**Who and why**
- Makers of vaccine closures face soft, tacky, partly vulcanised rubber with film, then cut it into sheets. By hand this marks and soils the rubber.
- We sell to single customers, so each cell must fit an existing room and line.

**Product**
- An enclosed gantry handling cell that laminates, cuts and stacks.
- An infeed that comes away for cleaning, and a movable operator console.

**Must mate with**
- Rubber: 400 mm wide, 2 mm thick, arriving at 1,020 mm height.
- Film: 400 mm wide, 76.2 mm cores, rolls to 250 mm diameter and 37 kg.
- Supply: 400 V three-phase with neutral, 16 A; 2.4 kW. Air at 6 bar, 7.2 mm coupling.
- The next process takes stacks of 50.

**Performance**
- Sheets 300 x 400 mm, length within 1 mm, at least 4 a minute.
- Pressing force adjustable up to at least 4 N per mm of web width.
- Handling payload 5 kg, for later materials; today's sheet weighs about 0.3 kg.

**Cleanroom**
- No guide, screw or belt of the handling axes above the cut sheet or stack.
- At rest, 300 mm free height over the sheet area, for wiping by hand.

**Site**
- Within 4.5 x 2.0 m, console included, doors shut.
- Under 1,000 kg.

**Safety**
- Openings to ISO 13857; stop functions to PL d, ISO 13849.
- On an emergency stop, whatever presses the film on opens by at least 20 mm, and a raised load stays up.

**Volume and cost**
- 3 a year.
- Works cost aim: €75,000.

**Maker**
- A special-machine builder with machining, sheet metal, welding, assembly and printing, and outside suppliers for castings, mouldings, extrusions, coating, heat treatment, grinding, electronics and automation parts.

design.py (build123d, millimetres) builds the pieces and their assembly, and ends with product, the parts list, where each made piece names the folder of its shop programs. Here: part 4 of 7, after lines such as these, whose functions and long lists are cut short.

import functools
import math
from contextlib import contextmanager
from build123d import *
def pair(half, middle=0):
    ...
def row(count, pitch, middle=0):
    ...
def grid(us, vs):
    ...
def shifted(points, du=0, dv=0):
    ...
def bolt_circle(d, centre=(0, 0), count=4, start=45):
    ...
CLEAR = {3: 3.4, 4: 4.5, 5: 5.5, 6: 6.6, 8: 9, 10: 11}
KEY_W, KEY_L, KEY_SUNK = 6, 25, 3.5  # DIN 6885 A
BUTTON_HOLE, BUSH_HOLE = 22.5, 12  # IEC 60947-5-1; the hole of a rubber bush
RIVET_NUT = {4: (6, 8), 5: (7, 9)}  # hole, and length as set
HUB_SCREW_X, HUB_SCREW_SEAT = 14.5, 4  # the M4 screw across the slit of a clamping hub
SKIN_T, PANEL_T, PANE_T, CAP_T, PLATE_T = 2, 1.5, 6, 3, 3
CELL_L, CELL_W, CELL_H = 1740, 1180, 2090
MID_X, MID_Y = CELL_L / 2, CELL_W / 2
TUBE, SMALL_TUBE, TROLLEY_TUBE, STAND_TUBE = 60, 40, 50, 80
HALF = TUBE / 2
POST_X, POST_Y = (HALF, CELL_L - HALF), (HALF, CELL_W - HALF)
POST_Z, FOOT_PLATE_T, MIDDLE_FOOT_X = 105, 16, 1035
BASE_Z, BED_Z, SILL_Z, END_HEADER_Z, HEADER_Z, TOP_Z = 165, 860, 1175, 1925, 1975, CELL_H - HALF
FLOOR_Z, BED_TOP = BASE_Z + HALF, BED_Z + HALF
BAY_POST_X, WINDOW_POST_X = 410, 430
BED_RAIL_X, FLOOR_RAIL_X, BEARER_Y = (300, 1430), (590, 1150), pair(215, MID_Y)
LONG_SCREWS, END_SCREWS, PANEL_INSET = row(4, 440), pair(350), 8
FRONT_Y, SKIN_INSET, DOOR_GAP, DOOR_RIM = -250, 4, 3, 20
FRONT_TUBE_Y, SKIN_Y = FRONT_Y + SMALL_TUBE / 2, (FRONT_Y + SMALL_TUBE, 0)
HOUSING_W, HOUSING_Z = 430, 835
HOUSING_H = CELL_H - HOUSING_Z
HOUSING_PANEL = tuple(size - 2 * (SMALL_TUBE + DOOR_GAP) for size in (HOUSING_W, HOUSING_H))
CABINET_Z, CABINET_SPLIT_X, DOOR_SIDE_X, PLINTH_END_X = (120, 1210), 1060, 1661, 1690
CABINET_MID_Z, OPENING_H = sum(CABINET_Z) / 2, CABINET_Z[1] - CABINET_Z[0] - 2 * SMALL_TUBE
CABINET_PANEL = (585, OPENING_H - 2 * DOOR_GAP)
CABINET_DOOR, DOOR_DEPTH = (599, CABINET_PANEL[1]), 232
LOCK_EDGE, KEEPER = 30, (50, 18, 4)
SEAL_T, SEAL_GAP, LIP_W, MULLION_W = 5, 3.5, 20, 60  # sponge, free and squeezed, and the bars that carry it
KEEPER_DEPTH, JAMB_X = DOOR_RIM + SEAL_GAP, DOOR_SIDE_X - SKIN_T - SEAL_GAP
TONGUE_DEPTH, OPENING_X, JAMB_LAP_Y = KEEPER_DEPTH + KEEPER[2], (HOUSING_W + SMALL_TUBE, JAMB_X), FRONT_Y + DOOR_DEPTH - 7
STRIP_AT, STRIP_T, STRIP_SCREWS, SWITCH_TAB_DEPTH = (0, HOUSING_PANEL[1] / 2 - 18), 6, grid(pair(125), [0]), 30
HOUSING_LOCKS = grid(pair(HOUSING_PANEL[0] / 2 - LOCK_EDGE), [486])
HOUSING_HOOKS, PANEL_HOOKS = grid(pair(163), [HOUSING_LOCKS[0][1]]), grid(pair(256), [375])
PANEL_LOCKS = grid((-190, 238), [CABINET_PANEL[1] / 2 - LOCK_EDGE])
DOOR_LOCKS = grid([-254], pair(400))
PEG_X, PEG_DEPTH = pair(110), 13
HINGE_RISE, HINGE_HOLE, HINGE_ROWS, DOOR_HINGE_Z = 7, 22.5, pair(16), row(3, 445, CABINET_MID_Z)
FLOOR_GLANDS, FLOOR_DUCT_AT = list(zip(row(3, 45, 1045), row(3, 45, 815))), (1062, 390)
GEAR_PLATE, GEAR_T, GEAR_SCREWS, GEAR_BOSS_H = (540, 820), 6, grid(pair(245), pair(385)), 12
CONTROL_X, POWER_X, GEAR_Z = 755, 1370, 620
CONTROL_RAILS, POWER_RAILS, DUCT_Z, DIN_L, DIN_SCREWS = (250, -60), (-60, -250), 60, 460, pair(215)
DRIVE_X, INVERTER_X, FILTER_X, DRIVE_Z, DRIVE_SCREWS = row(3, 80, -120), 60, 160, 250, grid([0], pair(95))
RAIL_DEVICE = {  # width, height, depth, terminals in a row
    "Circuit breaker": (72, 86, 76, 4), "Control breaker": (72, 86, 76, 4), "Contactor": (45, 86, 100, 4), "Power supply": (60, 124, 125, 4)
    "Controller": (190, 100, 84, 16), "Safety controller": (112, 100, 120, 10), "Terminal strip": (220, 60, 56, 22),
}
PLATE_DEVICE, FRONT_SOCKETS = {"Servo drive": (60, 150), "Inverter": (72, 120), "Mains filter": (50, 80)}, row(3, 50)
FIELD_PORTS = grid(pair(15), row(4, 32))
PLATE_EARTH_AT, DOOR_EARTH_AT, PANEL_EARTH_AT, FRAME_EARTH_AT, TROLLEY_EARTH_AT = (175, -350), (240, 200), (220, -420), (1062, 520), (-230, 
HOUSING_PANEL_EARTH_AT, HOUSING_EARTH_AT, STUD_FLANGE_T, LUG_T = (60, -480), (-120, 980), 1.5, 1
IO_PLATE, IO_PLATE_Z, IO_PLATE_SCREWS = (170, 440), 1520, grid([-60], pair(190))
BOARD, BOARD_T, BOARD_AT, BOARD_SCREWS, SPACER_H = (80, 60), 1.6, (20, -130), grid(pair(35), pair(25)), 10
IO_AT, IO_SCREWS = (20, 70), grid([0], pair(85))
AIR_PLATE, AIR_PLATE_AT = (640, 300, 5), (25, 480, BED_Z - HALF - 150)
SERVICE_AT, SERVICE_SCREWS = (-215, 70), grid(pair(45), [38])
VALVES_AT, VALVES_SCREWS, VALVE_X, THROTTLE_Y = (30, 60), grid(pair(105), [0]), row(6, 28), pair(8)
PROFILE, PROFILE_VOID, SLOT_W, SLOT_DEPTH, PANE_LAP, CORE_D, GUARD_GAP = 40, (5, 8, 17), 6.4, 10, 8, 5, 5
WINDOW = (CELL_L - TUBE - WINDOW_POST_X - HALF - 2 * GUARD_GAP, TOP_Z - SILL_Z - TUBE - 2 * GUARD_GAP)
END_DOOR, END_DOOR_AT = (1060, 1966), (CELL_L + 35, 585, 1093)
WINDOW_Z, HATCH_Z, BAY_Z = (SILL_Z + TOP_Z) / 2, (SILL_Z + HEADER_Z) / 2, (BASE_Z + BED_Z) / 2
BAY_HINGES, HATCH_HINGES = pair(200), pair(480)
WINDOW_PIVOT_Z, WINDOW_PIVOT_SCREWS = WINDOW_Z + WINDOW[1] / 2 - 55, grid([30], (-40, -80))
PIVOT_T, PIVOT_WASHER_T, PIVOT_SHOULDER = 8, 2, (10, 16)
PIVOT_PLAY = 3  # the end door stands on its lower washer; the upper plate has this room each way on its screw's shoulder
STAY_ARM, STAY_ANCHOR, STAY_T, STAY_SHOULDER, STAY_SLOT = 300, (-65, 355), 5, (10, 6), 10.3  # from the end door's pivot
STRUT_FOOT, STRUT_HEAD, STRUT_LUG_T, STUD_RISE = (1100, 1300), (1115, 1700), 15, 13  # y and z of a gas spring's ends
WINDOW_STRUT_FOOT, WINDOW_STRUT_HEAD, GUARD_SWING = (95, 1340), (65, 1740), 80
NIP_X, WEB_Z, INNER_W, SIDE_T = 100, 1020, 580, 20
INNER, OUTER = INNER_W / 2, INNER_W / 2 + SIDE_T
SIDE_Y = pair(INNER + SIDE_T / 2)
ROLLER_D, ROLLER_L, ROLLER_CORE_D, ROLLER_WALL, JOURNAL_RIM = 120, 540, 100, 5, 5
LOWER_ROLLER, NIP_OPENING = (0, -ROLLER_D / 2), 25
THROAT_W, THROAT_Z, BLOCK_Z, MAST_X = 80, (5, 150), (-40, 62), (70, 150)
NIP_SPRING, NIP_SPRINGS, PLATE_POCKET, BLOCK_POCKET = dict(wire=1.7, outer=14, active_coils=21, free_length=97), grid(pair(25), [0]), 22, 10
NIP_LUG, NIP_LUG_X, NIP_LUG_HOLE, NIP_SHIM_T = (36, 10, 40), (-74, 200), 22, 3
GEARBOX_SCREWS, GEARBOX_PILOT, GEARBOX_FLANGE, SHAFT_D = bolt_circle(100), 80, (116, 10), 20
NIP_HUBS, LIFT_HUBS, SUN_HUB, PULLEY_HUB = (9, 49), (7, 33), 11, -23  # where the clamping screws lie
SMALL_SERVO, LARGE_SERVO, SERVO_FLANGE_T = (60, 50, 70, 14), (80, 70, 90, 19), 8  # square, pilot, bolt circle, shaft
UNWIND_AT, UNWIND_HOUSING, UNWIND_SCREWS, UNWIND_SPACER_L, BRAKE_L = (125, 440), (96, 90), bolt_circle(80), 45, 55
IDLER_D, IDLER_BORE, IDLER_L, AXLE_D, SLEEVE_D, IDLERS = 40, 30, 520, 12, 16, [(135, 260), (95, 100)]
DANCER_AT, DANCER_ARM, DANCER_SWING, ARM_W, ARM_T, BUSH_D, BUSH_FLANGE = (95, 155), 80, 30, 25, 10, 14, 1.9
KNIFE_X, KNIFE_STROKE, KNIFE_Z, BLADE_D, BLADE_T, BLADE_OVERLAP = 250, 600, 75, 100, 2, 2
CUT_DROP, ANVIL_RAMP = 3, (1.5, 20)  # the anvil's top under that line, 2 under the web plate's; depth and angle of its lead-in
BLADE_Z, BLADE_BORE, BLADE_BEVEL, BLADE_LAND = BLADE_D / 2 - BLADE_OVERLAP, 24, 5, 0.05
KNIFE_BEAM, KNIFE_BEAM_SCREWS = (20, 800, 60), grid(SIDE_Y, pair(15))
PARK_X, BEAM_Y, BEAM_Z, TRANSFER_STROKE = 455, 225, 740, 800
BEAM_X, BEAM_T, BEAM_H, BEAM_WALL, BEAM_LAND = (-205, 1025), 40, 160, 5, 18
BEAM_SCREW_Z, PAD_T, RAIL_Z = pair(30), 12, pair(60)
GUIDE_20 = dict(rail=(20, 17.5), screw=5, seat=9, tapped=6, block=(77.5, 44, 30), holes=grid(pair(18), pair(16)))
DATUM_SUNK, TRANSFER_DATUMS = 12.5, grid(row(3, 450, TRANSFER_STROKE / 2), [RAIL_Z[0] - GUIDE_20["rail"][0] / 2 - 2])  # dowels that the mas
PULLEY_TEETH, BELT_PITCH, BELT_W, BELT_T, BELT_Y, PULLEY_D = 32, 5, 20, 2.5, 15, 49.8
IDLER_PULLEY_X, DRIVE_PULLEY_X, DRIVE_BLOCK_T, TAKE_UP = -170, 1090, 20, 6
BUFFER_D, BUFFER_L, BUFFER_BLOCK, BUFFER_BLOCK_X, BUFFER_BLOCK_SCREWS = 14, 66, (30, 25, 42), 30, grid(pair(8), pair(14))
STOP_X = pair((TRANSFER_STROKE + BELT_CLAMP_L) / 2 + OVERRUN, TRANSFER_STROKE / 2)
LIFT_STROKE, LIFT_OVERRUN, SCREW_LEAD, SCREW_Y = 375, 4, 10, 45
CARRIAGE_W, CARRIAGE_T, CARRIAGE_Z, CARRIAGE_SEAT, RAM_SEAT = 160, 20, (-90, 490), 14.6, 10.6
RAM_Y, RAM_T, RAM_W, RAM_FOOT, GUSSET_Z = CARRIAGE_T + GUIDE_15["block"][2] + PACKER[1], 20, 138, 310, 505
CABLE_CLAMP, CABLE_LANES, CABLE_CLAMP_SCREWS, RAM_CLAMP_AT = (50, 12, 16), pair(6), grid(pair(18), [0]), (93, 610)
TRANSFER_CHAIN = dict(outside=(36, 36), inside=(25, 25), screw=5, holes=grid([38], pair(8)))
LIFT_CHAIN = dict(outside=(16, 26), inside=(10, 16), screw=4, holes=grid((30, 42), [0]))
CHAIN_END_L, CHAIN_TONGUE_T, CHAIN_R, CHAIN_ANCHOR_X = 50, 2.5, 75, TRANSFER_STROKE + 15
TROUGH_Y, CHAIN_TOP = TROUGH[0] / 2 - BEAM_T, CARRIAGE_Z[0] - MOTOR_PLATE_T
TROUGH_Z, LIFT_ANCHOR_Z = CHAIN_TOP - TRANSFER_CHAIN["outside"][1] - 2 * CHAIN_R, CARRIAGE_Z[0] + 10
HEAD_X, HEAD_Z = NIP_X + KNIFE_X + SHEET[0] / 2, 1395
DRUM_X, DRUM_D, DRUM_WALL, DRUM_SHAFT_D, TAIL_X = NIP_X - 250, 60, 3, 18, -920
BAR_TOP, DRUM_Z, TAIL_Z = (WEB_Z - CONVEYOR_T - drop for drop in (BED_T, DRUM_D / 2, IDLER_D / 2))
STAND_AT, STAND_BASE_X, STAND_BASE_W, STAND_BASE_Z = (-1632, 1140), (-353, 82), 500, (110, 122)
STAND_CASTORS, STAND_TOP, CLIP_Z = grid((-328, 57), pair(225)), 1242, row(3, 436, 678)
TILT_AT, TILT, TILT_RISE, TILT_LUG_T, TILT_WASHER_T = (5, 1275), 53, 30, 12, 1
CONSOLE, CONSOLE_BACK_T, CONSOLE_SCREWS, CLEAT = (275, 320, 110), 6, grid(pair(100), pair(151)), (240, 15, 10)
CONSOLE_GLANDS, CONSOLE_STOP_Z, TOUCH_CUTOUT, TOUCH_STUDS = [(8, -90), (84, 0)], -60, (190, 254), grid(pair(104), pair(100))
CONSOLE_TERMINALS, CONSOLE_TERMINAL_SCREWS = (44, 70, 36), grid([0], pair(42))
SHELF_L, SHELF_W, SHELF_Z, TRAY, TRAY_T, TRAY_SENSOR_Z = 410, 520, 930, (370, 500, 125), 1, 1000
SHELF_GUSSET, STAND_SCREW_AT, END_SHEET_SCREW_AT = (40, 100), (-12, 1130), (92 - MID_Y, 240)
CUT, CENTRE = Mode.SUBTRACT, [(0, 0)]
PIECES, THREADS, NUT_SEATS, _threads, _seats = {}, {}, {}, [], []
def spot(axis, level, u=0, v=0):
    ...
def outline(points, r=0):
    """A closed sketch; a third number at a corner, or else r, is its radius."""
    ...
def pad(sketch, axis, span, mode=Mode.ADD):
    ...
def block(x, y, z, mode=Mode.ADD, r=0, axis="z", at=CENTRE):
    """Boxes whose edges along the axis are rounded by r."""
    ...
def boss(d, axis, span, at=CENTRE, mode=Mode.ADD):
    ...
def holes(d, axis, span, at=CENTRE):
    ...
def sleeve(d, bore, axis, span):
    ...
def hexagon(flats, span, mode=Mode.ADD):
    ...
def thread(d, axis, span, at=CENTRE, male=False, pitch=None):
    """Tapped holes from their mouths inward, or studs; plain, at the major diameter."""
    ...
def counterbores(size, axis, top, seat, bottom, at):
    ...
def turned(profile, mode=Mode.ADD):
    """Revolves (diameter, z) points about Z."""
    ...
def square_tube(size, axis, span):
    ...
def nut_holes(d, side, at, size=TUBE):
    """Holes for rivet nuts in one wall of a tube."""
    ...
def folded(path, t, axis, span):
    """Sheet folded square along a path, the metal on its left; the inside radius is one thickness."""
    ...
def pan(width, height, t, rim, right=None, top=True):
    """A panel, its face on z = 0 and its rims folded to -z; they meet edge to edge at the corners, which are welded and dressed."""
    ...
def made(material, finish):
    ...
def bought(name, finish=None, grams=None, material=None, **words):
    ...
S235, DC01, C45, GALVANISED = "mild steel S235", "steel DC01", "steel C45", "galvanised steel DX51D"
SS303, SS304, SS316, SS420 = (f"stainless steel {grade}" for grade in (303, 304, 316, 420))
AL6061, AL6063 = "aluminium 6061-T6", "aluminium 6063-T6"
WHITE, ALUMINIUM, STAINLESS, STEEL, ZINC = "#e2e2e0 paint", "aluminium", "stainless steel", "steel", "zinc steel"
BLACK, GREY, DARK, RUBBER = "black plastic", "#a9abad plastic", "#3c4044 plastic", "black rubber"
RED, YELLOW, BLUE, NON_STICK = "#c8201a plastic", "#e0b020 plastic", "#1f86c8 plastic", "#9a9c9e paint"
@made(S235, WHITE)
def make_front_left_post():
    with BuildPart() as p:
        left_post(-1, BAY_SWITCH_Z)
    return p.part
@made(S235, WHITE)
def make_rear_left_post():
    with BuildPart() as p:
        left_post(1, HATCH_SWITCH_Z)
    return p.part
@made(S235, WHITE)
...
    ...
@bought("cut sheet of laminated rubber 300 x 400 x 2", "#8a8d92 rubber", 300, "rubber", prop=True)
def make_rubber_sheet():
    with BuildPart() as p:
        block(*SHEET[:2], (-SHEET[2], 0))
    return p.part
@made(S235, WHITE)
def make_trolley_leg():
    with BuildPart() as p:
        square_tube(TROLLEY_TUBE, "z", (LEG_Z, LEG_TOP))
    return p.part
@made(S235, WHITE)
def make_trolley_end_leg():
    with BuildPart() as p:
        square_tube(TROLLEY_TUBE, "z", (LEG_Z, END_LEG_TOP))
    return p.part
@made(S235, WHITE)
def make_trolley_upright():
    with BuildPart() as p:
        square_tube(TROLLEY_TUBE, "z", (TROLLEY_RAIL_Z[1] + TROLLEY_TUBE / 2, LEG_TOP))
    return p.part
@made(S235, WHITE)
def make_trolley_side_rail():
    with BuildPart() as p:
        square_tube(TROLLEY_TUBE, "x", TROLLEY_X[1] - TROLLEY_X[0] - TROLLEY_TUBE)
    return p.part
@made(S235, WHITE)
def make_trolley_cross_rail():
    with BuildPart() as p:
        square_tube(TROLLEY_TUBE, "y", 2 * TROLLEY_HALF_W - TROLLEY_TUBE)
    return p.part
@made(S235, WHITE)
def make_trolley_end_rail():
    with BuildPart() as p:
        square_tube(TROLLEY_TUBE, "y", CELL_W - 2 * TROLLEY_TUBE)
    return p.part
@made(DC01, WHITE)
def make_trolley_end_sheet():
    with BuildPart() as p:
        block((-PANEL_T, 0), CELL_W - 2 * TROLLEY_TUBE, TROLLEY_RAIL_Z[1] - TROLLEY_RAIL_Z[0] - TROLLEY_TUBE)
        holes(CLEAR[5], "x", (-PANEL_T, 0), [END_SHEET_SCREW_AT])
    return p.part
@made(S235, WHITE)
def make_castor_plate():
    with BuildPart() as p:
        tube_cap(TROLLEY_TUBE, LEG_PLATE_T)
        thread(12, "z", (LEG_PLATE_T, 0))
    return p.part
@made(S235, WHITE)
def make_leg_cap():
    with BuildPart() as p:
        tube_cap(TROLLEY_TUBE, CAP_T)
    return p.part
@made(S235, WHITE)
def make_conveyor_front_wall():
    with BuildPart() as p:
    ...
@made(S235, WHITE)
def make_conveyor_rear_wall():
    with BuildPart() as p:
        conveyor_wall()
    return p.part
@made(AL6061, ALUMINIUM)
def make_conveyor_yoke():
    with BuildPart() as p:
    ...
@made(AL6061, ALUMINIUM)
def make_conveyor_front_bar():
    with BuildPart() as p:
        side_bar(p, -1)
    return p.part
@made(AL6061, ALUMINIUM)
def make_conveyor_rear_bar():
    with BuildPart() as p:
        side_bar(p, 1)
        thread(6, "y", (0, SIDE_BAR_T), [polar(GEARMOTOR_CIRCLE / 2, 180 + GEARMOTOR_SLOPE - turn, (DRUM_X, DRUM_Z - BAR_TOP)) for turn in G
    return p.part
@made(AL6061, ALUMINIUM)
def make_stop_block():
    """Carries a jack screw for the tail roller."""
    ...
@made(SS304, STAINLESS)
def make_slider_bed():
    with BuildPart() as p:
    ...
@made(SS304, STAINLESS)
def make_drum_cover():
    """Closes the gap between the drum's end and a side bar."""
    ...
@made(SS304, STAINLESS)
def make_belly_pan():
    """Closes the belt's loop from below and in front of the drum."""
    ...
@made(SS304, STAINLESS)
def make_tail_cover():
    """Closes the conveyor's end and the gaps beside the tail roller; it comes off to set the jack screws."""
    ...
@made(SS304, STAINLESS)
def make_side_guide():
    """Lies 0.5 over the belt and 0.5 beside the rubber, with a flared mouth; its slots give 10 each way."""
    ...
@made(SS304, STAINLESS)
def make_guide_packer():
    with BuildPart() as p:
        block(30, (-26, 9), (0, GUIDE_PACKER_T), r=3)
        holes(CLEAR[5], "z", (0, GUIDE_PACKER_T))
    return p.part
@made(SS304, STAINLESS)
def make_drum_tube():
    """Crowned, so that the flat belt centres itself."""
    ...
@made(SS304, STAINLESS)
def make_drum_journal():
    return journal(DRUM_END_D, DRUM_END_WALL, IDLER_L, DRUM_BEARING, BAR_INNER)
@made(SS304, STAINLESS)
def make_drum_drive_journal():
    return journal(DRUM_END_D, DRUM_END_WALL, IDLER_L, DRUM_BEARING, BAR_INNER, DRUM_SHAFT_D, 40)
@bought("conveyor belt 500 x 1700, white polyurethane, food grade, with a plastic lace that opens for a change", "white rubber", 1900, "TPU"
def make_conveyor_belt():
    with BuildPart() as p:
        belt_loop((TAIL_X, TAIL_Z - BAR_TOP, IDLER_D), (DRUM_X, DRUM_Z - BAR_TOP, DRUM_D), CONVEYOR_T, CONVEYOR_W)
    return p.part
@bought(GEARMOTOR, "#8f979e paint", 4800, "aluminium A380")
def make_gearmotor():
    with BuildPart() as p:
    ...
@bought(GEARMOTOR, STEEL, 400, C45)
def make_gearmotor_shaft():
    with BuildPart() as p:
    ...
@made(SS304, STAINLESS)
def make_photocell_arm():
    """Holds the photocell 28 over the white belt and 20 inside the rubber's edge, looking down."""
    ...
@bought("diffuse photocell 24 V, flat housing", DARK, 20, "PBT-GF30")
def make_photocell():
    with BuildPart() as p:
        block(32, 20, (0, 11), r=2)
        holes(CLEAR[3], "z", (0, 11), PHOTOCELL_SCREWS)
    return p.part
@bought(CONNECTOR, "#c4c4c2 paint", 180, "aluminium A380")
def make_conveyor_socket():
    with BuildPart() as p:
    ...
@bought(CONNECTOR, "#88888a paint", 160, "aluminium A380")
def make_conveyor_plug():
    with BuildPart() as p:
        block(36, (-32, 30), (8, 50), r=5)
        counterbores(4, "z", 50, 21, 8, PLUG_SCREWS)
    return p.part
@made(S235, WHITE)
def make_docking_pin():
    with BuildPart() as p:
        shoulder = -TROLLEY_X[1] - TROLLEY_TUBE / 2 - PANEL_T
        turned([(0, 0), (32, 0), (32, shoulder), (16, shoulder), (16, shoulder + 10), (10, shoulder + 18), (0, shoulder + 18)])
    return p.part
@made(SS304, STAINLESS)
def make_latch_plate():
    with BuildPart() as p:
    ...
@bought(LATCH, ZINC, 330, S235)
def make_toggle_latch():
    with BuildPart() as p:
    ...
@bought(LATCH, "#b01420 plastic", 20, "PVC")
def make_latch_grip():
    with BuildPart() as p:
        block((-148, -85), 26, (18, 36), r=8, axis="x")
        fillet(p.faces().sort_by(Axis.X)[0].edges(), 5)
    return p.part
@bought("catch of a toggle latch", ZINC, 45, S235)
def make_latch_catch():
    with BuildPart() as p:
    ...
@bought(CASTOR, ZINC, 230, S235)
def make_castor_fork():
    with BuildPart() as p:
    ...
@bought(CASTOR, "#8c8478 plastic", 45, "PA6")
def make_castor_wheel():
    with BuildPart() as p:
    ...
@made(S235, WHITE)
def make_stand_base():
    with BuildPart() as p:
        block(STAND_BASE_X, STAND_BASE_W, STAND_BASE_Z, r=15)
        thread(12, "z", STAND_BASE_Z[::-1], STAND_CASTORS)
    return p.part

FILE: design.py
@made(S235, WHITE)
def make_stand_post():
    with BuildPart() as p:
        square_tube(STAND_TUBE, "z", (STAND_BASE_Z[1], STAND_TOP))
        nut_holes(5, "+x", grid([0], CLIP_Z), STAND_TUBE)
        nut_holes(5, "-y", [STAND_SCREW_AT], STAND_TUBE)
        nut_holes(4, "-y", grid([-18], pair(27, TRAY_SENSOR_Z)), STAND_TUBE)
    return p.part


@made(S235, WHITE)
def make_stand_cap():
    with BuildPart() as p:
        tube_cap(STAND_TUBE, 5)
    return p.part


@made(DC01, WHITE)
def make_shelf_back():
    with BuildPart() as p:
        half = [(SHELF_W / 2, 0), (SHELF_W / 2, 134), (135, 250)]
        pad(outline(half + [(-y, z) for y, z in half[::-1]], 4), "x", (-PLATE_T, 0))
        block((-PLATE_T, 0), 220, (30, 225), CUT, r=5, axis="x")
    return p.part


@made(DC01, WHITE)
def make_shelf():
    with BuildPart() as p:
        half, high, low = SHELF_W / 2, 130, 27
        folded([(-half, high), (-half, 0), (half, 0), (half, high)], PLATE_T, "x", (-SHELF_L, 0))
        pad(outline([(-SHELF_L, low), (-220, low), (-70, high), (-SHELF_L, high)]), "y", SHELF_W, CUT)
    return p.part


@made(DC01, WHITE)
def make_shelf_gusset():
    with BuildPart() as p:
        reach, drop = SHELF_GUSSET
        pad(outline([(0, 0), (-reach, 0), (-reach, -8), (-14, -30, 20), (-4, -drop), (0, -drop)]), "y", PLATE_T)
    return p.part


@made(SS304, STAINLESS)
def make_tray():
    with BuildPart() as p:
        pan(*TRAY[:2], TRAY_T, TRAY[2])
    return p.part


def tilt_lug(rise):
    pad(outline([(-28, -rise), (28, -rise), (24, 24, 21), (-24, 24, 21)]), "y", TILT_LUG_T)


@made(S235, WHITE)
def make_post_lug():
    with BuildPart() as p:
        tilt_lug(TILT_AT[1] - STAND_TOP - 5)
        thread(10, "y", TILT_LUG_T)
    return p.part


@made(S235, "#5a5a5c paint")
def make_console_lug():
    with BuildPart() as p:
        tilt_lug(TILT_RISE)
        holes(10.5, "y", TILT_LUG_T)
    return p.part


@bought("bonded cork friction washer 10.5 x 48 x 1", "#6a5238 plastic", 1, "cork")
def make_friction_washer():
    with BuildPart() as p:
        sleeve(48, 10.5, "y", (0, TILT_WASHER_T))
    return p.part


@bought("adjustable clamping lever M10 x 25", "#d86a28 plastic", 110, "zinc")
def make_clamping_lever():
    with BuildPart() as p:
        thread(10, "z", (0, -25), male=True)
        turned([(0, 0), (19, 0), (19, 40), (24, 42), (24, 62), (0, 62)])
        pad(outline([(0, 46), (0, 60), (-70, 74), (-70, 65)], 2), "x", 14)
    return p.part

@made(S235, "#5a5a5c paint")
def make_console_back():
    with BuildPart() as p:
        through = (-CONSOLE_BACK_T, 0)
        block(*CONSOLE[:2], through, r=4)
        holes(CLEAR[5], "z", through, CONSOLE_SCREWS)
        thread(16, "z", through, CONSOLE_GLANDS[:1], pitch=1.5)
        thread(25, "z", through, CONSOLE_GLANDS[1:], pitch=1.5)
        thread(4, "z", through[::-1], shifted(CONSOLE_TERMINAL_SCREWS, *CONSOLE_GLANDS[1]))
    return p.part


@made(DC01, "#d8d6d2 paint")
def make_console_shell():
    with BuildPart() as p:
        pan(*CONSOLE[:2], PANEL_T, CONSOLE[2])
        block(*TOUCH_CUTOUT, (-PANEL_T, 0), CUT, r=2)
        holes(BUTTON_HOLE, "y", (CONSOLE[1] / 2, CONSOLE[1] / 2 - PANEL_T), [(0, CONSOLE_STOP_Z)])
        holes(CLEAR[4], "z", (-PANEL_T, 0), TOUCH_STUDS)
    return p.part


@made(S235, "#d8d6d2 paint")
def make_console_cleat():
    with BuildPart() as p:
        block(*CLEAT[:2], (0, CLEAT[2]))
        thread(5, "z", (0, CLEAT[2]), [(x, 0) for x, y in CONSOLE_SCREWS if y > 0])
    return p.part


@bought("colour touch panel 10 inch, 24 V 12 W, with four studs", "#b8b8b6 plastic", 1100, "PC-ABS V0")
def make_touch_panel():
    with BuildPart() as p:
        block(TOUCH_CUTOUT[0] - 1, TOUCH_CUTOUT[1] - 1, (-40, 0), r=2)
        block(TOUCH_CUTOUT[0] + 30, TOUCH_CUTOUT[1] + 16, (0, 5), r=6)
        thread(4, "z", (0, -8), TOUCH_STUDS, male=True)
        block(140, 220, (4, 5), CUT)
    return p.part


@bought("terminal block 24 V, 12 poles, cable entry from below", GREY, 60, "PA6 V0")
def make_console_terminals():
    with BuildPart() as p:
        width, length, height = CONSOLE_TERMINALS
        block(width, length + 28, (0, 4), r=3)
        block(width, length, (4, height), r=3)
        holes(28, "z", (0, 10))
        holes(CLEAR[4], "z", (0, 4), CONSOLE_TERMINAL_SCREWS)
    return p.part


@bought("diffuse photocell 24 V on a foot", BLACK, 70, "PBT-GF30")
def make_tray_sensor():
    with BuildPart() as p:
        block(24, 66, (0, 4), r=3)
        block(34, 40, (4, 68), r=4)
        holes(CLEAR[4], "z", (0, 4), grid([0], pair(27)))
    return p.part


@bought("conduit clip 16 with stud M5", BLACK, 8, "PA6")
def make_conduit_clip():
    with BuildPart() as p:
        block(34, 20, (0, 26), r=6, axis="y")
        holes(16.4, "y", 20, [(0, 13)])
        thread(5, "z", (0, -9), male=True)
    return p.part


# ---------------------------------------------------------------- Switchgear and air supply

@made(S235, WHITE)
def make_plate_boss():
    with BuildPart() as p:
        boss(25, "z", (0, GEAR_BOSS_H))
        thread(8, "z", (GEAR_BOSS_H, 0))
    return p.part


def gear_plate(rails):
    through = (0, -GEAR_T)
    block(*GEAR_PLATE, through, r=5)
    holes(CLEAR[8], "z", through, GEAR_SCREWS)
    thread(5, "z", through, grid(DIN_SCREWS, (*rails, DUCT_Z)) + [PLATE_EARTH_AT])


@made(AL6061, ALUMINIUM)
def make_control_plate():
    with BuildPart() as p:
        gear_plate(CONTROL_RAILS)
    return p.part


@made(AL6061, ALUMINIUM)
def make_power_plate():
    with BuildPart() as p:
        gear_plate(POWER_RAILS)
        thread(5, "z", (0, -GEAR_T), [screw for x in (*DRIVE_X, INVERTER_X, FILTER_X) for screw in shifted(DRIVE_SCREWS, x, DRIVE_Z)])
    return p.part


@made(AL6061, ALUMINIUM)
def make_interface_plate():
    with BuildPart() as p:
        through = (0, -GEAR_T)
        block(*IO_PLATE, through, r=5)
        holes(CLEAR[5], "z", through, IO_PLATE_SCREWS)
        thread(3, "z", through, shifted(BOARD_SCREWS, *BOARD_AT))
        thread(5, "z", through, shifted(IO_SCREWS, *IO_AT))
    return p.part


@made("FR4", "green plastic")
def make_brake_board():
    with BuildPart() as p:
        block(*BOARD, (0, BOARD_T))
        holes(3.2, "z", (0, BOARD_T), BOARD_SCREWS)
    return p.part


@bought("hexagon spacer M3 x 10, male and female", "brass", 2, "brass C360")
def make_board_spacer():
    with BuildPart() as p:
        hexagon(5.5, (0, SPACER_H))
        thread(3, "z", (0, -5), male=True)
        thread(3, "z", (SPACER_H, 3))
    return p.part


@bought("field I/O module 24 V 4 A with safe inputs and a safety bus, eight M12 ports", DARK, 380, "PBT-GF30")
def make_field_module():
    with BuildPart() as p:
        block(60, 186, (0, 4), r=8)
        block(60, 150, (4, 26), r=4)
        boss(14, "z", (26, 36), FIELD_PORTS)
        holes(CLEAR[5], "z", (0, 4), IO_SCREWS)
    return p.part


@bought("top-hat rail EN 60715, 35 x 7.5 x 460", ZINC, 150, GALVANISED)
def make_mounting_rail():
    with BuildPart() as p:
        side = [(13.5, 0), (13.5, 6.5), (17.5, 6.5), (17.5, 7.5), (12.5, 7.5), (12.5, 1)]
        pad(outline(side + [(-y, z) for y, z in side[::-1]]), "x", DIN_L)
        holes(CLEAR[5], "z", (0, 1), grid(DIN_SCREWS, [0]))
    return p.part


@bought("slotted wiring duct 60 x 60 x 460", GREY, 220, "PVC")
def make_wiring_duct():
    with BuildPart() as p:
        block(DIN_L, 60, (0, 60))
        block(DIN_L, 56, (2, 60), CUT)
        block(12, 60, (14, 60), CUT, at=grid(row(21, 20), [0]))
        holes(CLEAR[5], "z", (0, 2), grid(DIN_SCREWS, [0]))
    return p.part


def rail_device(width, height, depth, poles):
    """Clips on a top-hat rail; a row of terminals on each shoulder."""
    with BuildPart() as p:
        block(width, height, (3, depth - 18))
        block(width, height - 36, (depth - 18, depth))
        block(width, 35, (3, 7.5), CUT)
        holes(5, "z", (depth - 24, depth - 18), grid(row(poles, width / poles), pair(height / 2 - 9)))
    return p.part


@bought("circuit breaker 3-pole and neutral 400 V C16, rail clip", "white plastic", 350, "PA6-GF30 V0")
def make_circuit_breaker():
    return rail_device(*RAIL_DEVICE["Circuit breaker"])


@bought("circuit breaker 3-pole and neutral 400 V C6, rail clip", "white plastic", 350, "PA6-GF30 V0")
def make_control_breaker():
    return rail_device(*RAIL_DEVICE["Control breaker"])


@bought("safety contactor 4-pole 400 V 18 A, coil 24 V, rail clip", DARK, 480, "PA6-GF30 V0")
def make_contactor():
    return rail_device(*RAIL_DEVICE["Contactor"])


@bought("power supply 230 V to 24 V 10 A 240 W, fused, rail clip", ALUMINIUM, 900, AL6063)
def make_power_supply():
    return rail_device(*RAIL_DEVICE["Power supply"])


@bought("PLC with motion control and I/O, 24 V 15 W, rail clip", DARK, 800, "PC-ABS V0")
def make_controller():
    return rail_device(*RAIL_DEVICE["Controller"])


@bought("safety controller 24 V 5 W, PL e, with delayed safe outputs and a safety bus, rail clip", YELLOW, 300, "PC-ABS V0")
def make_safety_controller():
    return rail_device(*RAIL_DEVICE["Safety controller"])


@bought("terminal strip 400 V 32 A with earth terminals, rail clip", GREY, 320, "PA6 V0")
def make_terminal_strip():
    return rail_device(*RAIL_DEVICE["Terminal strip"])


def plate_device(width, depth):
    """A book-shaped unit with two fixing tabs, cooling slots and front sockets."""
    with BuildPart() as p:
        block(width, 206, (0, 3), r=3)
        block(width, 170, (3, depth))
        block(3, 170, (8, 36), CUT, at=grid(row(5, 8), [0]))
        block(16, 30, (depth, depth + 10), at=grid([0], FRONT_SOCKETS))
        holes(CLEAR[5], "z", (0, 3), DRIVE_SCREWS)
    return p.part


@bought("servo drive 230 V 750 W, 13 A peak, safe torque off, brake output", DARK, 1500, "PC-ABS V0")
def make_servo_drive():
    return plate_device(*PLATE_DEVICE["Servo drive"])


@bought("frequency inverter 230 V 250 W, safe torque off", GREY, 900, "PC-ABS V0")
def make_inverter():
    return plate_device(*PLATE_DEVICE["Inverter"])


@bought("mains filter 3-phase and neutral 400 V 16 A", ALUMINIUM, 900, AL6063)
def make_mains_filter():
    return plate_device(*PLATE_DEVICE["Mains filter"])


@bought("air service unit G1/4, 6 bar: shut-off valve, filter, regulator and gauge", GREY, 900, "aluminium A380")
def make_air_service_unit():
    with BuildPart() as p:
        block(120, (-22, 48), (0, 3), r=3)
        block(130, 44, (3, 52), r=4)
        boss(34, "y", (-115, 0), grid((-42, 0), [29]))
        boss(32, "y", (0, 62), [(0, 32)])
        boss(40, "z", (52, 70))
        holes(CLEAR[5], "z", (0, 3), SERVICE_SCREWS)
    return p.part


@bought("valve terminal 24 V 6 W, soft-start and safety exhaust valve, six valves with exhaust throttles, two pressure regulators, sensor inputs and a through port", GREY, 1300, "aluminium A380")
def make_valve_terminal():
    with BuildPart() as p:
        block(226, 60, (0, 4), r=3)
        block(190, 100, (4, 44))
        block(24, 90, (44, 72), r=2, at=grid(VALVE_X, [0]))
        boss(8, "z", (72, 78), grid(VALVE_X, THROTTLE_Y))  # the throttles' screws set each cylinder's speed, out and back
        holes(CLEAR[5], "z", (0, 4), VALVES_SCREWS)
    return p.part


@bought("membrane grommet 40, IP65, pierced by each lead", RUBBER, 8, "rubber EPDM")
def make_grommet():
    with BuildPart() as p:
        turned([(0, 0), (30, 0), (30, 3), (46, 3), (46, 0), (40, 0), (40, -SKIN_T), (41.4, -SKIN_T), (39, -5), (30, -5), (30, -1), (0, -1)])
    return p.part


@bought("push-in rubber bush 12, bore 7", RUBBER, 1, "rubber EPDM")
def make_small_grommet():
    with BuildPart() as p:
        turned([(7, 2), (16, 2), (16, 0), (BUSH_HOLE + 0.3, 0), (BUSH_HOLE + 0.3, -4), (10, -6), (7, -6)])
    return p.part


@bought("clamp block for two leads of 5 to 6 mm", BLACK, 12, "PA6")
def make_cable_guide():
    with BuildPart() as p:
        length, width, height = CABLE_CLAMP
        block(length, width, (0, height), r=2)
        holes(6, "y", width, grid(CABLE_LANES, [height / 2]))
        counterbores(4, "z", height, 9, 0, CABLE_CLAMP_SCREWS)
    return p.part


@bought("ring terminal M5 for a 4 mm2 earth wire", ZINC, 2, "copper")
def make_earth_lug():
    with BuildPart() as p:
        block(5, (0, 16), (0, LUG_T))
        block(5, (8, 16), (0, 5), r=1, axis="y")
        sleeve(10, 5.3, "z", (0, LUG_T))
    return p.part


@bought("mains plug IEC 60309, 5-pole 400 V 16 A", RED, 180, "PA6")
def make_mains_plug():
    with BuildPart() as p:
        turned([(0, 0), (30, 0), (34, 25), (56, 40), (56, 90), (64, 90), (64, 100), (56, 100), (56, 137), (51, 137), (51, 102), (0, 102)])
        boss(5, "z", (102, 135), bolt_circle(26.5, count=5))
    return p.part


@bought("air coupling plug, 7.2 profile, for 6 mm hose", "brass", 18, "brass CW617N")
def make_air_plug():
    with BuildPart() as p:
        turned([(4, 0), (14, 0), (14, 16), (12, 16), (12, 22), (9.5, 23), (9.5, 26), (12, 27), (12, 30), (10, 31), (10, 36), (7.2, 36), (7.2, 16), (4, 14)])
    return p.part


def gland(size, flats, bore):
    with BuildPart() as p:
        thread(size, "z", (0, -8), male=True, pitch=1.5)
        hexagon(flats, (0, 3.5))
        turned([(0, 3.5), (flats - 4, 3.5), (flats - 4, 5.5), (flats + 2, 5.5), (flats + 2, 19), (flats - 4, 25), (0, 25)])
        holes(bore, "z", (-8, 25))
    return p.part


def gland_nut(size, flats, t):
    with BuildPart() as p:
        hexagon(flats, (-t, -t - 5))
        thread(size, "z", (-t, -t - 5), pitch=1.5)
    return p.part


@bought("cable gland M16 x 1.5 for 5 to 10 mm", GREY, 8, "PA6")
def make_small_gland():
    return gland(16, 19, 10.4)


@bought("gland locknut M16 x 1.5", GREY, 2, "PA6")
def make_small_gland_nut():
    return gland_nut(16, 22, SKIN_T)


@bought("cable gland M25 x 1.5 for 11 to 17 mm", GREY, 18, "PA6")
def make_large_gland():
    return gland(25, 29, 17.4)


@bought("gland locknut M25 x 1.5", GREY, 4, "PA6")
def make_large_gland_nut():
    return gland_nut(25, 32, PANEL_T)


# ---------------------------------------------------------------- Standard fasteners

STANDARDS = {"Cap screw": "ISO4762", "Button screw": "ISO7380", "Countersunk screw": "ISO10642", "Set screw": "ISO4026", "Hex bolt": "ISO4017",
             "Threaded rod": "ROD", "Nut": "ISO4032", "Washer": "ISO7089", "Dowel": "ISO2338"}
WASHER = {5: (10, 5.3, 1), 10: (20, 10.5, 2)}
CAP_HEAD, SOCKET = {3: 5.5, 4: 7, 5: 8.5, 6: 10, 8: 13, 10: 16}, {3: 2.5, 4: 3, 5: 4, 6: 5, 8: 6, 10: 8}
BUTTON_HEAD, FLATS, NUT_H, BOLT_HEAD_H = {4: 7.6, 5: 9.5, 6: 10.5}, {4: 7, 5: 8, 6: 10, 8: 13, 12: 18, 16: 24}, {4: 3.2, 5: 4.7, 6: 5.2, 8: 6.8, 12: 10.8, 16: 14.8}, {6: 4, 8: 5.3}


def shank(d, length):
    return [(0, -length), (d - 1, -length), (d, 0.5 - length)]


def make_cap_screw(d, length):
    with BuildPart() as p:
        turned([*shank(d, length), (d, 0), (CAP_HEAD[d], 0), (CAP_HEAD[d], d), (0, d)])
        hexagon(SOCKET[d], (0.45 * d, d), CUT)
    return p.part


def make_button_screw(d, length):
    with BuildPart() as p:
        head = BUTTON_HEAD[d]
        turned([*shank(d, length), (d, 0), (head, 0), (0.9 * head, 0.22 * d), (0.8 * d, 0.55 * d), (0, 0.55 * d)])
        hexagon(0.6 * d, (0.2 * d, d), CUT)
    return p.part


def make_countersunk_screw(d, length):
    with BuildPart() as p:
        turned([*shank(d, length), (d, -0.62 * d), (2.24 * d, 0), (0, 0)])
        hexagon(0.6 * d, (-0.44 * d, 0), CUT)
    return p.part


def make_set_screw(d, length):
    with BuildPart() as p:
        turned([*shank(d, length), (d, 0), (0, 0)])
        hexagon(d / 2, (-d / 2, 0), CUT)
    return p.part


def make_hex_bolt(d, length):
    with BuildPart() as p:
        turned([*shank(d, length), (d, 0), (0, 0)])
        hexagon(FLATS[d], (0, BOLT_HEAD_H[d]))
    return p.part


def make_nut(d):
    with BuildPart() as p:
        hexagon(FLATS[d], (0, NUT_H[d]))
        holes(d, "z", (0, NUT_H[d]))
    return p.part


def make_washer(d):
    with BuildPart() as p:
        sleeve(*WASHER[d][:2], "z", (0, WASHER[d][2]))
    return p.part


def make_threaded_rod(d, length):
    with BuildPart() as p:
        turned([*shank(d, length), (d, -0.5), (d - 1, 0), (0, 0)])
    return p.part


def make_dowel(d, length):
    with BuildPart() as p:
        boss(d, "z", (0, length))
        chamfer(p.edges().filter_by(GeomType.CIRCLE), d / 10)
    return p.part


@bought("coiled spring pin ISO 8750 4 x 24", STAINLESS, 2, SS304)
def make_cross_pin():
    return make_dowel(4.04, 24)


@bought("coiled spring pin ISO 8750 6 x 24", STAINLESS, 4, SS304)
def make_stop_pin():
    return make_dowel(6.04, 24)


def rivet_nut(d):
    with BuildPart() as p:
        body, length = RIVET_NUT[d]
        boss(body + 0.04, "z", (0, -length))
        holes(d + 0.5, "z", (0, -3))
        thread(d, "z", (-3, -length))
    return p.part


@bought("knurled rivet nut M4 with a flush head", ZINC, 1, S235)
def make_small_rivet_nut():
    return rivet_nut(4)


@bought("knurled rivet nut M5 with a flush head", ZINC, 1.3, S235)
def make_rivet_nut():
    return rivet_nut(5)


@bought("earthing weld stud M5 x 12 with a contact flange 16", "copper", 4, S235)
def make_earth_stud():
    with BuildPart() as p:
        boss(16, "z", (0, STUD_FLANGE_T))
        thread(5, "z", (STUD_FLANGE_T, 12), male=True)
    return p.part


@bought("serrated lock washer DIN 6798 A 5.3", ZINC, 0.3, "spring steel")
def make_lock_washer():
    with BuildPart() as p:
        sleeve(10, 5.3, "z", (0, 0.6))  # pressed flat
    return p.part


@bought("tab weld nut M5, plate 10 x 22", WHITE, 3, S235)
def make_weld_nut():
    with BuildPart() as p:
        block(10, 22, (0, 1.2), r=2)
        boss(8, "z", (0, 4))
        boss(6.9, "z", (-0.7, 0))
        thread(5, "z", (-0.7, 4))
    return p.part


# ---------------------------------------------------------------- Places, joins and order of assembly

WAYS = {sign + axis: Vector(spot(axis, int(sign + "1"))) for sign in "+-" for axis in "xyz"}
ACROSS = {"+z": "+x", "-z": "+x", "-y": "+x", "+y": "-x", "+x": "+y", "-x": "-y"}
PLACES, BODIES, JOINS, ORDER, EARTH_LUGS = {}, {"frame": []}, [], [], {}
_steps, _bodies = [ORDER], ["frame"]


def facing(way, x=0, y=0, z=0):
    """A place whose z looks that way; on upright faces its y is up."""
    return Location(Plane((x, y, z), x_dir=WAYS[ACROSS[way]], z_dir=WAYS[way]))


def both_ends(place, half):
    """The front and rear ends of something that lies along y, looking outward."""
    return place * facing("-y", y=-half), place * facing("+y", y=half)


def point(place, x=0, y=0, z=0):
    return [round(c, 3) for c in (place * Pos(x, y, z)).position]


def heading(place, way):
    return [round(c, 4) for c in (place * Pos(WAYS[way])).position - place.position]


def add_copy(piece, place, on=None):
    PLACES.setdefault(piece, []).append(place)
    name = f"{piece}-{len(PLACES[piece])}"
    BODIES.setdefault(on or _bodies[-1], []).append(name)
    return name


def put(names, way="+z", far=60, place=Pos()):
    """One step; the way is an axis of the place, a list of straight moves, or the step's own words."""
    how = {"from": heading(place, way), "travel": far} if isinstance(way, str) else {"path": way} if isinstance(way, list) else way
    _steps[-1].append({"put": list(names), **how})


def join(kind, name, *others):
    JOINS.extend([name, other, kind] for other in others)


def fit(piece, *places, way="+z", far=60, on=None, **joins):
    """Copies that come in the same way, each joined to the copies named."""
    names = [add_copy(piece, place, on) for place in places]
    put(names, way, far, places[0])
    for name in names:
        for kind, others in joins.items():
            join(kind, name, *others)
    return names


def fit_unit(parts, place, way="+z", far=60):
    """The parts of one bought unit, each on its body."""
    names = [add_copy(piece, place, on) for piece, on in parts.items()]
    put(names, way, far, place)
    return names


def screws(kind, place, side, level, at=CENTRE, on=None, then=()):
    """Screws or nuts that bear on the face at that level, driven from that side of the place; then is their further way out."""
    far = int(kind.rpartition(" M")[2].partition("x")[2] or 10) + 5
    way = [[far * c for c in heading(place, side)], *then] if then else "+z"
    return fit(kind, *[place * facing(side, *spot(side[1], level, *p)) for p in at], way=way, far=far, on=on)


def clamp_hub(hub, shaft, place, z, on):
    screws("Cap screw M4x16", place, "+y", HUB_SCREW_SEAT, [(HUB_SCREW_X, z)], on, [[70 * c for c in heading(place, "+y")]])
    join("clamp", hub, shaft)


@contextmanager
def moving(body):
    _bodies.append(body)
    yield
    _bodies.pop()


@contextmanager
def bench(name, way="+z", far=60, on=None, place=Pos()):
    """What is built aside, and then goes in as one."""
    _steps.append([])
    with moving(on or _bodies[-1]):
        yield
    steps = _steps.pop()
    _steps[-1].append({"group": name, "steps": steps})
    put(["@" + name], way, far, place)


NIP = Pos(NIP_X, MID_Y, WEB_Z)
KNIFE, KNIFE_AXIS = NIP * Pos(KNIFE_X, 0, -CUT_DROP), NIP * Pos(MAST_X[1] + KNIFE_BEAM[0], 0, KNIFE_Z - CUT_DROP)
BLADE = KNIFE * facing("+x", 0, KNIFE_STROKE / 2, BLADE_Z)
LOWER, UPPER, UNWIND, DANCER, HIGH_IDLER, LOW_IDLER = (NIP * Pos(x, 0, z) for x, z in (LOWER_ROLLER, (0, ROLLER_D / 2), UNWIND_AT, DANCER_AT, *IDLERS))
NIP_SPRING_PLACES = [NIP * Pos(x, y, THROAT_Z[0] - PLATE_POCKET) for y in SIDE_Y for x, _ in NIP_SPRINGS]
BEAM = Pos(PARK_X, BEAM_Y, BEAM_Z)
CARRIAGE = BEAM * Pos(0, GUIDE_20["block"][2])
SCREW, HEAD = CARRIAGE * Pos(0, SCREW_Y), Pos(HEAD_X, MID_Y, HEAD_Z)
DRIVE_PULLEY, IDLER_PULLEY = (BEAM * facing("+y", x, BELT_Y) for x in (DRIVE_PULLEY_X, IDLER_PULLEY_X))
BUFFER_PLACES = {side + " buffer": BEAM * Pos(x) * Rot(Y=turn) for side, x, turn in zip(("left", "right"), STOP_X, (180, 0))}
TRANSFER_CHAIN_ENDS = BEAM * Pos(CHAIN_ANCHOR_X, TROUGH_Y, TROUGH_Z), BEAM * facing("-z", 0, TROUGH_Y, CHAIN_TOP)
LIFT_CHAIN_ENDS = [CARRIAGE * facing("+x", CARRIAGE_W / 2, y, z) * Rot(Z=90) for y, z in ((CARRIAGE_T / 2, LIFT_ANCHOR_Z), (RAM_Y + RAM_T / 2, RAM_FOOT))]
RAM_CLAMP = CARRIAGE * facing("+y", RAM_CLAMP_AT[0], RAM_Y + RAM_T, RAM_CLAMP_AT[1])
DRUM, TAIL = Pos(DRUM_X, MID_Y, DRUM_Z), Pos(TAIL_X, MID_Y, TAIL_Z)
HOUSING_FRONT = facing("-y", HOUSING_W / 2, FRONT_Y, HOUSING_Z + HOUSING_H / 2)
PANEL_FRONT = facing("-y", HOUSING_W + SMALL_TUBE + DOOR_GAP + CABINET_PANEL[0] / 2, FRONT_Y, CABINET_MID_Z)
DOOR_FRONT = facing("-y", DOOR_SIDE_X - CABINET_DOOR[0] / 2, FRONT_Y, CABINET_MID_Z)
SEAL_PLANE, PANEL_SWITCH = Pos(0, FRONT_Y + KEEPER_DEPTH, CABINET_MID_Z), HOUSING_FRONT * Pos(*STRIP_AT, -SWITCH_TAB_DEPTH)
HOUSING_LOCK_PLACES = [HOUSING_FRONT * Pos(at) * Rot(Z=turn) for at, turn in zip(HOUSING_LOCKS, (90, -90))]
PANEL_LOCK_PLACES = [PANEL_FRONT * Pos(at) for at in PANEL_LOCKS]
DOOR_LOCK_PLACES = {body: DOOR_FRONT * Pos(at) * Rot(Z=90) for body, at in zip(("lower lock", "upper lock"), DOOR_LOCKS)}
DOOR_HINGE_PLACES = [facing("-y", DOOR_SIDE_X + HINGE_RISE, -SKIN_T, z) for z in DOOR_HINGE_Z]
BAY_HINGE_PLACES = [facing("-y", BAY_POST_X - HALF - GUARD_GAP / 2, 0, BAY_Z + z) for z in BAY_HINGES]
HATCH_HINGE_PLACES = [facing("+y", MID_X + x, CELL_W, HEADER_Z - HALF - GUARD_GAP / 2) * Rot(Z=90) for x in HATCH_HINGES]
WINDOW_PLACE = facing("-y", CELL_L - TUBE - GUARD_GAP - WINDOW[0] / 2, PROFILE / 2, WINDOW_Z)
WINDOW_PIVOTS = [facing(way, x, PROFILE / 2, WINDOW_PIVOT_Z) for way, x in (("+x", WINDOW_POST_X + HALF), ("-x", CELL_L - TUBE))]
END_PIVOT = Pos(END_DOOR_AT) * Pos(0, (PROFILE - END_DOOR[0]) / 2)
STAY_PINS = [END_PIVOT * facing("-z", *at, -END_DOOR[1] / 2) for at in ((0, STAY_ARM), STAY_ANCHOR)]
STAY = Location(Plane(point(STAY_PINS[0], z=STAY_SHOULDER[1]), x_dir=STAY_PINS[1].position - STAY_PINS[0].position, z_dir=(0, 0, 1)))
FRAME_EARTH = facing("-y", FRAME_EARTH_AT[0], -SKIN_T, FRAME_EARTH_AT[1])
HOUSING_EARTH = facing("-x", HOUSING_W - SKIN_INSET - SKIN_T, *HOUSING_EARTH_AT)
STRUTS = {  # the guard, and the faces that take the lower and the upper ball stud
    name: (guard, Pos(x, *foot) * turn, Pos(x, *head) * turn) for name, guard, x, turn, foot, head in (
        ("left", "hatch", TUBE + STRUT_LUG_T, Rot(), STRUT_FOOT, STRUT_HEAD),
        ("right", "hatch", CELL_L - TUBE - STRUT_LUG_T, Rot(Y=180), STRUT_FOOT, STRUT_HEAD),
        ("left window", "window", WINDOW_POST_X + HALF + STRUT_LUG_T, Rot(X=180), WINDOW_STRUT_FOOT, WINDOW_STRUT_HEAD),
        ("right window", "window", CELL_L - TUBE - STRUT_LUG_T, Rot(Z=180), WINDOW_STRUT_FOOT, WINDOW_STRUT_HEAD))
}
GUN_PEG = facing("+x", CELL_L, POST_Y[1], 925)
STAND = Pos(STAND_AT)
CONSOLE_TILT = STAND * Pos(TILT_AT[0], 0, TILT_AT[1]) * Rot(Y=-TILT)
CONSOLE_BACK = CONSOLE_TILT * Pos(0, 0, TILT_RISE + CONSOLE_BACK_T)


def weld_frame():
    corners = grid(POST_X, POST_Y)
    posts = [add_copy(f"{depth} {side} post", Pos(at)) for (side, depth), at in zip(grid(("left", "right"), ("Front", "Rear")), corners)]
    put(posts)
    left, right, front, rear = posts[:2], posts[2:], posts[::2], posts[1::2]
    front_base, front_bed = fit("Long rail", *[Pos(MID_X, HALF, z) for z in (BASE_Z, BED_Z)], way="-y", far=100, weld=front)
    rear_bed, = fit("Long rail", Pos(MID_X, POST_Y[1], BED_Z), way="+y", far=100, weld=rear)
    rear_base, _ = fit("Panel rail", *[facing("+y", MID_X, POST_Y[1], z) for z in (BASE_Z, SILL_Z)], far=100, weld=rear)
    front_top, = fit("Panel rail", Pos(MID_X, HALF, TOP_Z), far=100, weld=front)
    fit("Panel rail", Pos(MID_X, POST_Y[1], TOP_Z), far=100, weld=rear)
    fit("Rear header", Pos(MID_X, POST_Y[1], HEADER_Z), way="+y", far=100, weld=rear)
    for x, way, height, end in zip(POST_X, ("-x", "+x"), (BED_Z, END_HEADER_Z), (left, right)):
        fit("End rail", *[Pos(x, MID_Y, z) for z in (BASE_Z, TOP_Z)], way=way, far=100, weld=end)
        fit("Cross rail", Pos(x, MID_Y, height), way=way, far=100, weld=end)
    fit("Cross rail", *[Pos(x, MID_Y, BASE_Z) for x in FLOOR_RAIL_X], far=100, weld=(front_base, rear_base))
    bed_rails = fit("Cross rail", *[Pos(x, MID_Y, BED_Z) for x in BED_RAIL_X], far=100, weld=(front_bed, rear_bed))
    fit("Bay post", Pos(BAY_POST_X, HALF, BAY_Z), way="-y", far=100, weld=(front_base, front_bed))
    fit("Window post", Pos(WINDOW_POST_X, HALF), way="-y", far=100, weld=(front_bed, front_top))
    fit("Window sill", Pos(WINDOW_PLACE.position.X, HALF, SILL_Z), way="-y", far=100, weld=("Window post-1", front[1]))
    fit("Deck bearer", *[Pos(sum(BED_RAIL_X) / 2, y, BED_TOP - SMALL_TUBE / 2) * Rot(Z=turn) for y, turn in zip(BEARER_Y, (180, 0))], weld=bed_rails)
    for x, rail in zip(BED_RAIL_X, bed_rails):
        seat = Pos(x, BEAM_Y - BEAM_T, BEAM_Z)
        hanger = fit("Beam hanger", seat * Pos(0, -PAD_T - HALF), way="-z", weld=[rail])
        fit("Beam pad", seat, way="+y", weld=hanger)
    for x, rail in zip(NIP_LUG_X, ("Cross rail-1", bed_rails[0])):
        fit("Nip lug", *[Pos(NIP_X + x, MID_Y + y, BED_TOP) for y in (-OUTER - NIP_SHIM_T - NIP_LUG[1], OUTER + NIP_SHIM_T)], weld=[rail])
    fit("Air plate", facing("+x", *AIR_PLATE_AT), way="-z", weld=["Cross rail-1"])
    stubs = [fit("Foot stub", Pos(MIDDLE_FOOT_X, y, POST_Z), way="-z", weld=[rail])[0] for y, rail in zip(POST_Y, (front_base, rear_base))]
    for at, leg in zip(corners + grid([MIDDLE_FOOT_X], POST_Y), posts + stubs):
        fit("Foot plate", Pos(*at, POST_Z - FOOT_PLATE_T), way="-z", weld=[leg])
    for at, leg in zip(corners, posts):
        fit("Post cap", Pos(*at, CELL_H - CAP_T), weld=[leg])
    low, high = pair(END_DOOR[1] / 2 + PIVOT_WASHER_T)
    for z, cap in ((low, "Foot plate-3"), (high + PIVOT_PLAY + PIVOT_T, "Post cap-3")):
        fit("Pivot plate", END_PIVOT * Pos(Z=z), way="+x", weld=[front[1], cap])
    fit("Stay boss", STAY_PINS[1] * Rot(X=180), way="-z", weld=["End rail-3"])
    for (guard, foot, _), leg in zip(STRUTS.values(), (*rear, "Window post-1", front[1])):
        fit("Strut lug" if guard == "hatch" else "Window tab", foot, way="+x", weld=[leg])


def weld_housing_and_cabinet():
    middle, half = Pos(HOUSING_W / 2, FRONT_TUBE_Y, HOUSING_Z + HOUSING_H / 2), SMALL_TUBE / 2
    sides = [fit("Housing side", Pos(x, 0, middle.position.Z), way="-y", weld=[leg])[0]
             for x, leg in zip(pair(HOUSING_W / 2 - SKIN_INSET - SKIN_T / 2, HOUSING_W / 2), ("Front left post-1", "Window post-1"))]
    lids = fit("Housing bottom", Pos(Z=HOUSING_Z + SKIN_INSET), way="-z", weld=[*sides, "Long rail-2"]) + fit("Housing top", Pos(Z=CELL_H - SKIN_INSET), weld=sides)
    stiles = [fit("Housing stile", middle * Rot(Y=turn) * Pos(Z=half - HOUSING_W / 2), way="-y", weld=[skin])[0] for turn, skin in zip((90, -90), sides)]
    for turn, skin in zip((0, 180), lids):
        fit("Housing rail", middle * Rot(Y=turn) * Pos(Z=half - HOUSING_H / 2), way="-y", weld=[skin, *stiles])
    low, high = CABINET_Z
    with bench("cabinet back", "-y", 300):
        back = fit("Cabinet back", Pos(), weld=("Long rail-1", "Long rail-2", "Window sill-1", "Front right post-1"))
        fit("Earth stud", FRAME_EARTH, weld=back)
    side = fit("Cabinet side", Pos(HOUSING_W + SKIN_INSET), way="-y", weld=[*back, "Window post-1"])
    bottom = fit("Cabinet bottom", Pos(Z=low + SMALL_TUBE - SKIN_INSET), way="-y", far=220, weld=[*back, *side, "Long rail-1"])
    jamb = fit("Cabinet jamb", Pos(JAMB_X), way="-y", far=220, weld=back + bottom)
    top = fit("Cabinet top", Pos(HOUSING_W, 0, high - SKIN_INSET), weld=[*back, *side, *jamb, sides[1]])
    stile = fit("Cabinet stile", Pos(HOUSING_W + half, FRONT_TUBE_Y, low + CAP_T), way="-y", weld=[*side, stiles[1]])
    top_rail = fit("Cabinet top rail", Pos(HOUSING_W, FRONT_TUBE_Y, high - half), way="-y", weld=[*top, *stile, stiles[1]])
    bottom_rail = fit("Cabinet bottom rail", Pos(HOUSING_W + SMALL_TUBE, FRONT_TUBE_Y, low + half), way="-y", weld=bottom + stile)
    for way, x, z, tube in (("-z", HOUSING_W + half, low + CAP_T, stile), ("+x", CELL_L - CAP_T, high - half, top_rail), ("+x", PLINTH_END_X - CAP_T, low + half, bottom_rail)):
        fit("Rail cap", facing(way, x, FRONT_TUBE_Y, z), weld=tube)
    lips = [fit("Seal rail", SEAL_PLANE * Pos(Z=z), way="-y", weld=rail + stile + jamb)[0] for z, rail in zip(pair((OPENING_H - LIP_W) / 2), (bottom_rail, top_rail))]
    uprights = fit("Seal stile", SEAL_PLANE * Pos(OPENING_X[0]), way="-y", weld=lips + stile) + fit("Cabinet mullion", SEAL_PLANE * Pos(CABINET_SPLIT_X), way="-y", weld=lips)
    for x, turn, bar in zip((OPENING_X[0] + MULLION_W / 2, CABINET_SPLIT_X - MULLION_W / 2), (90, -90), uprights):
        fit("Stop tab", SEAL_PLANE * facing("-y", x, 0, PANEL_HOOKS[0][1]) * Rot(Z=turn), weld=[bar])
    for lock, tube in zip(HOUSING_LOCK_PLACES, stiles):
        fit("Stop tab", lock * Pos(0, LOCK_EDGE + DOOR_GAP, -KEEPER_DEPTH), weld=[tube])
    fit("Switch tab", PANEL_SWITCH, weld=["Housing rail-2"])
    fit("Earth stud", HOUSING_EARTH, weld=sides[1:])
    for face, size, tube in ((HOUSING_FRONT, HOUSING_PANEL, ["Housing rail-1"]), (PANEL_FRONT, CABINET_PANEL, bottom_rail)):
        fit("Panel peg", *[face * facing("+y", x, -size[1] / 2 - DOOR_GAP, -PEG_DEPTH) for x in PEG_X], weld=tube)
    fit("Plate boss", *[facing("-y", x + u, -SKIN_T, GEAR_Z + v) for x in (CONTROL_X, POWER_X) for u, v in GEAR_SCREWS], weld=back)

def set_rivet_nuts(*makes):
    """Into all copies of these tubes."""
    for make in makes:
        make()
        for k, place in enumerate(PLACES[make.piece], 1):
            for d, side, spots in NUT_SEATS[make.piece]:
                fit("Rivet nut" if d == 5 else "Small rivet nut", *[place * facing(side, *at) for at in spots], far=15, crimp=[f"{make.piece}-{k}"])


def fit_feet_and_floor():
    for at in grid((*POST_X, MIDDLE_FOOT_X), POST_Y):
        screws("Nut M16", Pos(at), "-z", POST_Z - FOOT_PLATE_T)
        fit_unit({"Foot pad": None, "Foot stem": None}, Pos(at), "-z")
    floor = Pos(MID_X, MID_Y, FLOOR_Z)
    fit("Floor panel", floor, way="+x", far=CELL_L + 100)
    screws("Button screw M5x10", floor, "+z", PANEL_T, grid(pair(MID_X - HALF), END_SCREWS))
    duct = Pos(*FLOOR_DUCT_AT, FLOOR_Z + PANEL_T) * Rot(Z=90)
    fit("Wiring duct", duct)
    screws("Button screw M5x10", duct, "+z", 2, grid(DIN_SCREWS, [0]))
    screws("Nut M5", duct, "-z", -PANEL_T, grid(DIN_SCREWS, [0]))
    for piece, at, foot, pattern in (("Air service unit", SERVICE_AT, 3, SERVICE_SCREWS), ("Valve terminal", VALVES_AT, 4, VALVES_SCREWS)):
        place = facing("+x", *AIR_PLATE_AT) * Pos(at)
        fit(piece, place)
        screws("Button screw M5x10", place, "+z", foot, pattern)


def fit_key(shaft, d, z, on=None):
    fit("Key", shaft * Pos(0, d / 2 - KEY_SUNK, z), way="+y", far=20, on=on)


def fit_geared_servo(name, flange, length, output):
    """Gearbox, key and servo of the nip or transfer axis."""
    motor, rotor = flange * Pos(Z=-length), name.lower() + " rotor"
    parts = fit_unit({name + " gearbox": "frame", name + " gearbox output": output, name + " gearbox input": rotor}, flange)
    fit_key(flange, SHAFT_D, 22, output)
    shaft = fit_unit({name + " servo": "frame", name + " servo rotor": rotor}, motor, "-z")[1]
    screws("Cap screw M5x20", motor, "-z", -SERVO_FLANGE_T, bolt_circle((SMALL_SERVO if name == "Nip" else LARGE_SERVO)[2]))
    clamp_hub(parts[2], shaft, motor, SUN_HUB, rotor)


def fit_buffer(name, nose):
    length, height, _ = BUFFER_BLOCK
    holder = nose * Pos(BUFFER_BLOCK_X)
    with bench(name, "+y"):
        fit("Buffer block", holder)
        fit_unit({"Buffer": None, "Buffer rod": name}, nose * facing("-x", 0, height / 2), far=BUFFER_L)
        fit("Buffer nut", holder * facing("+x", length / 2, height / 2))
    screws("Cap screw M5x30", holder, "+y", height - 5.5, BUFFER_BLOCK_SCREWS)


def fit_chain_end(axis, place, on=None):
    chain = TRANSFER_CHAIN if axis == "Transfer" else LIFT_CHAIN
    fit(axis + " chain end", place, on=on)
    screws(f"Button screw M{chain['screw']}x10", place, "+z", CHAIN_TONGUE_T, chain["holes"], on)


def fit_datums(face, spots, plate):
    fit("Dowel 4x16", *[face * facing("+y", x, -DATUM_SUNK, z) for x, z in spots], far=20, press=plate)
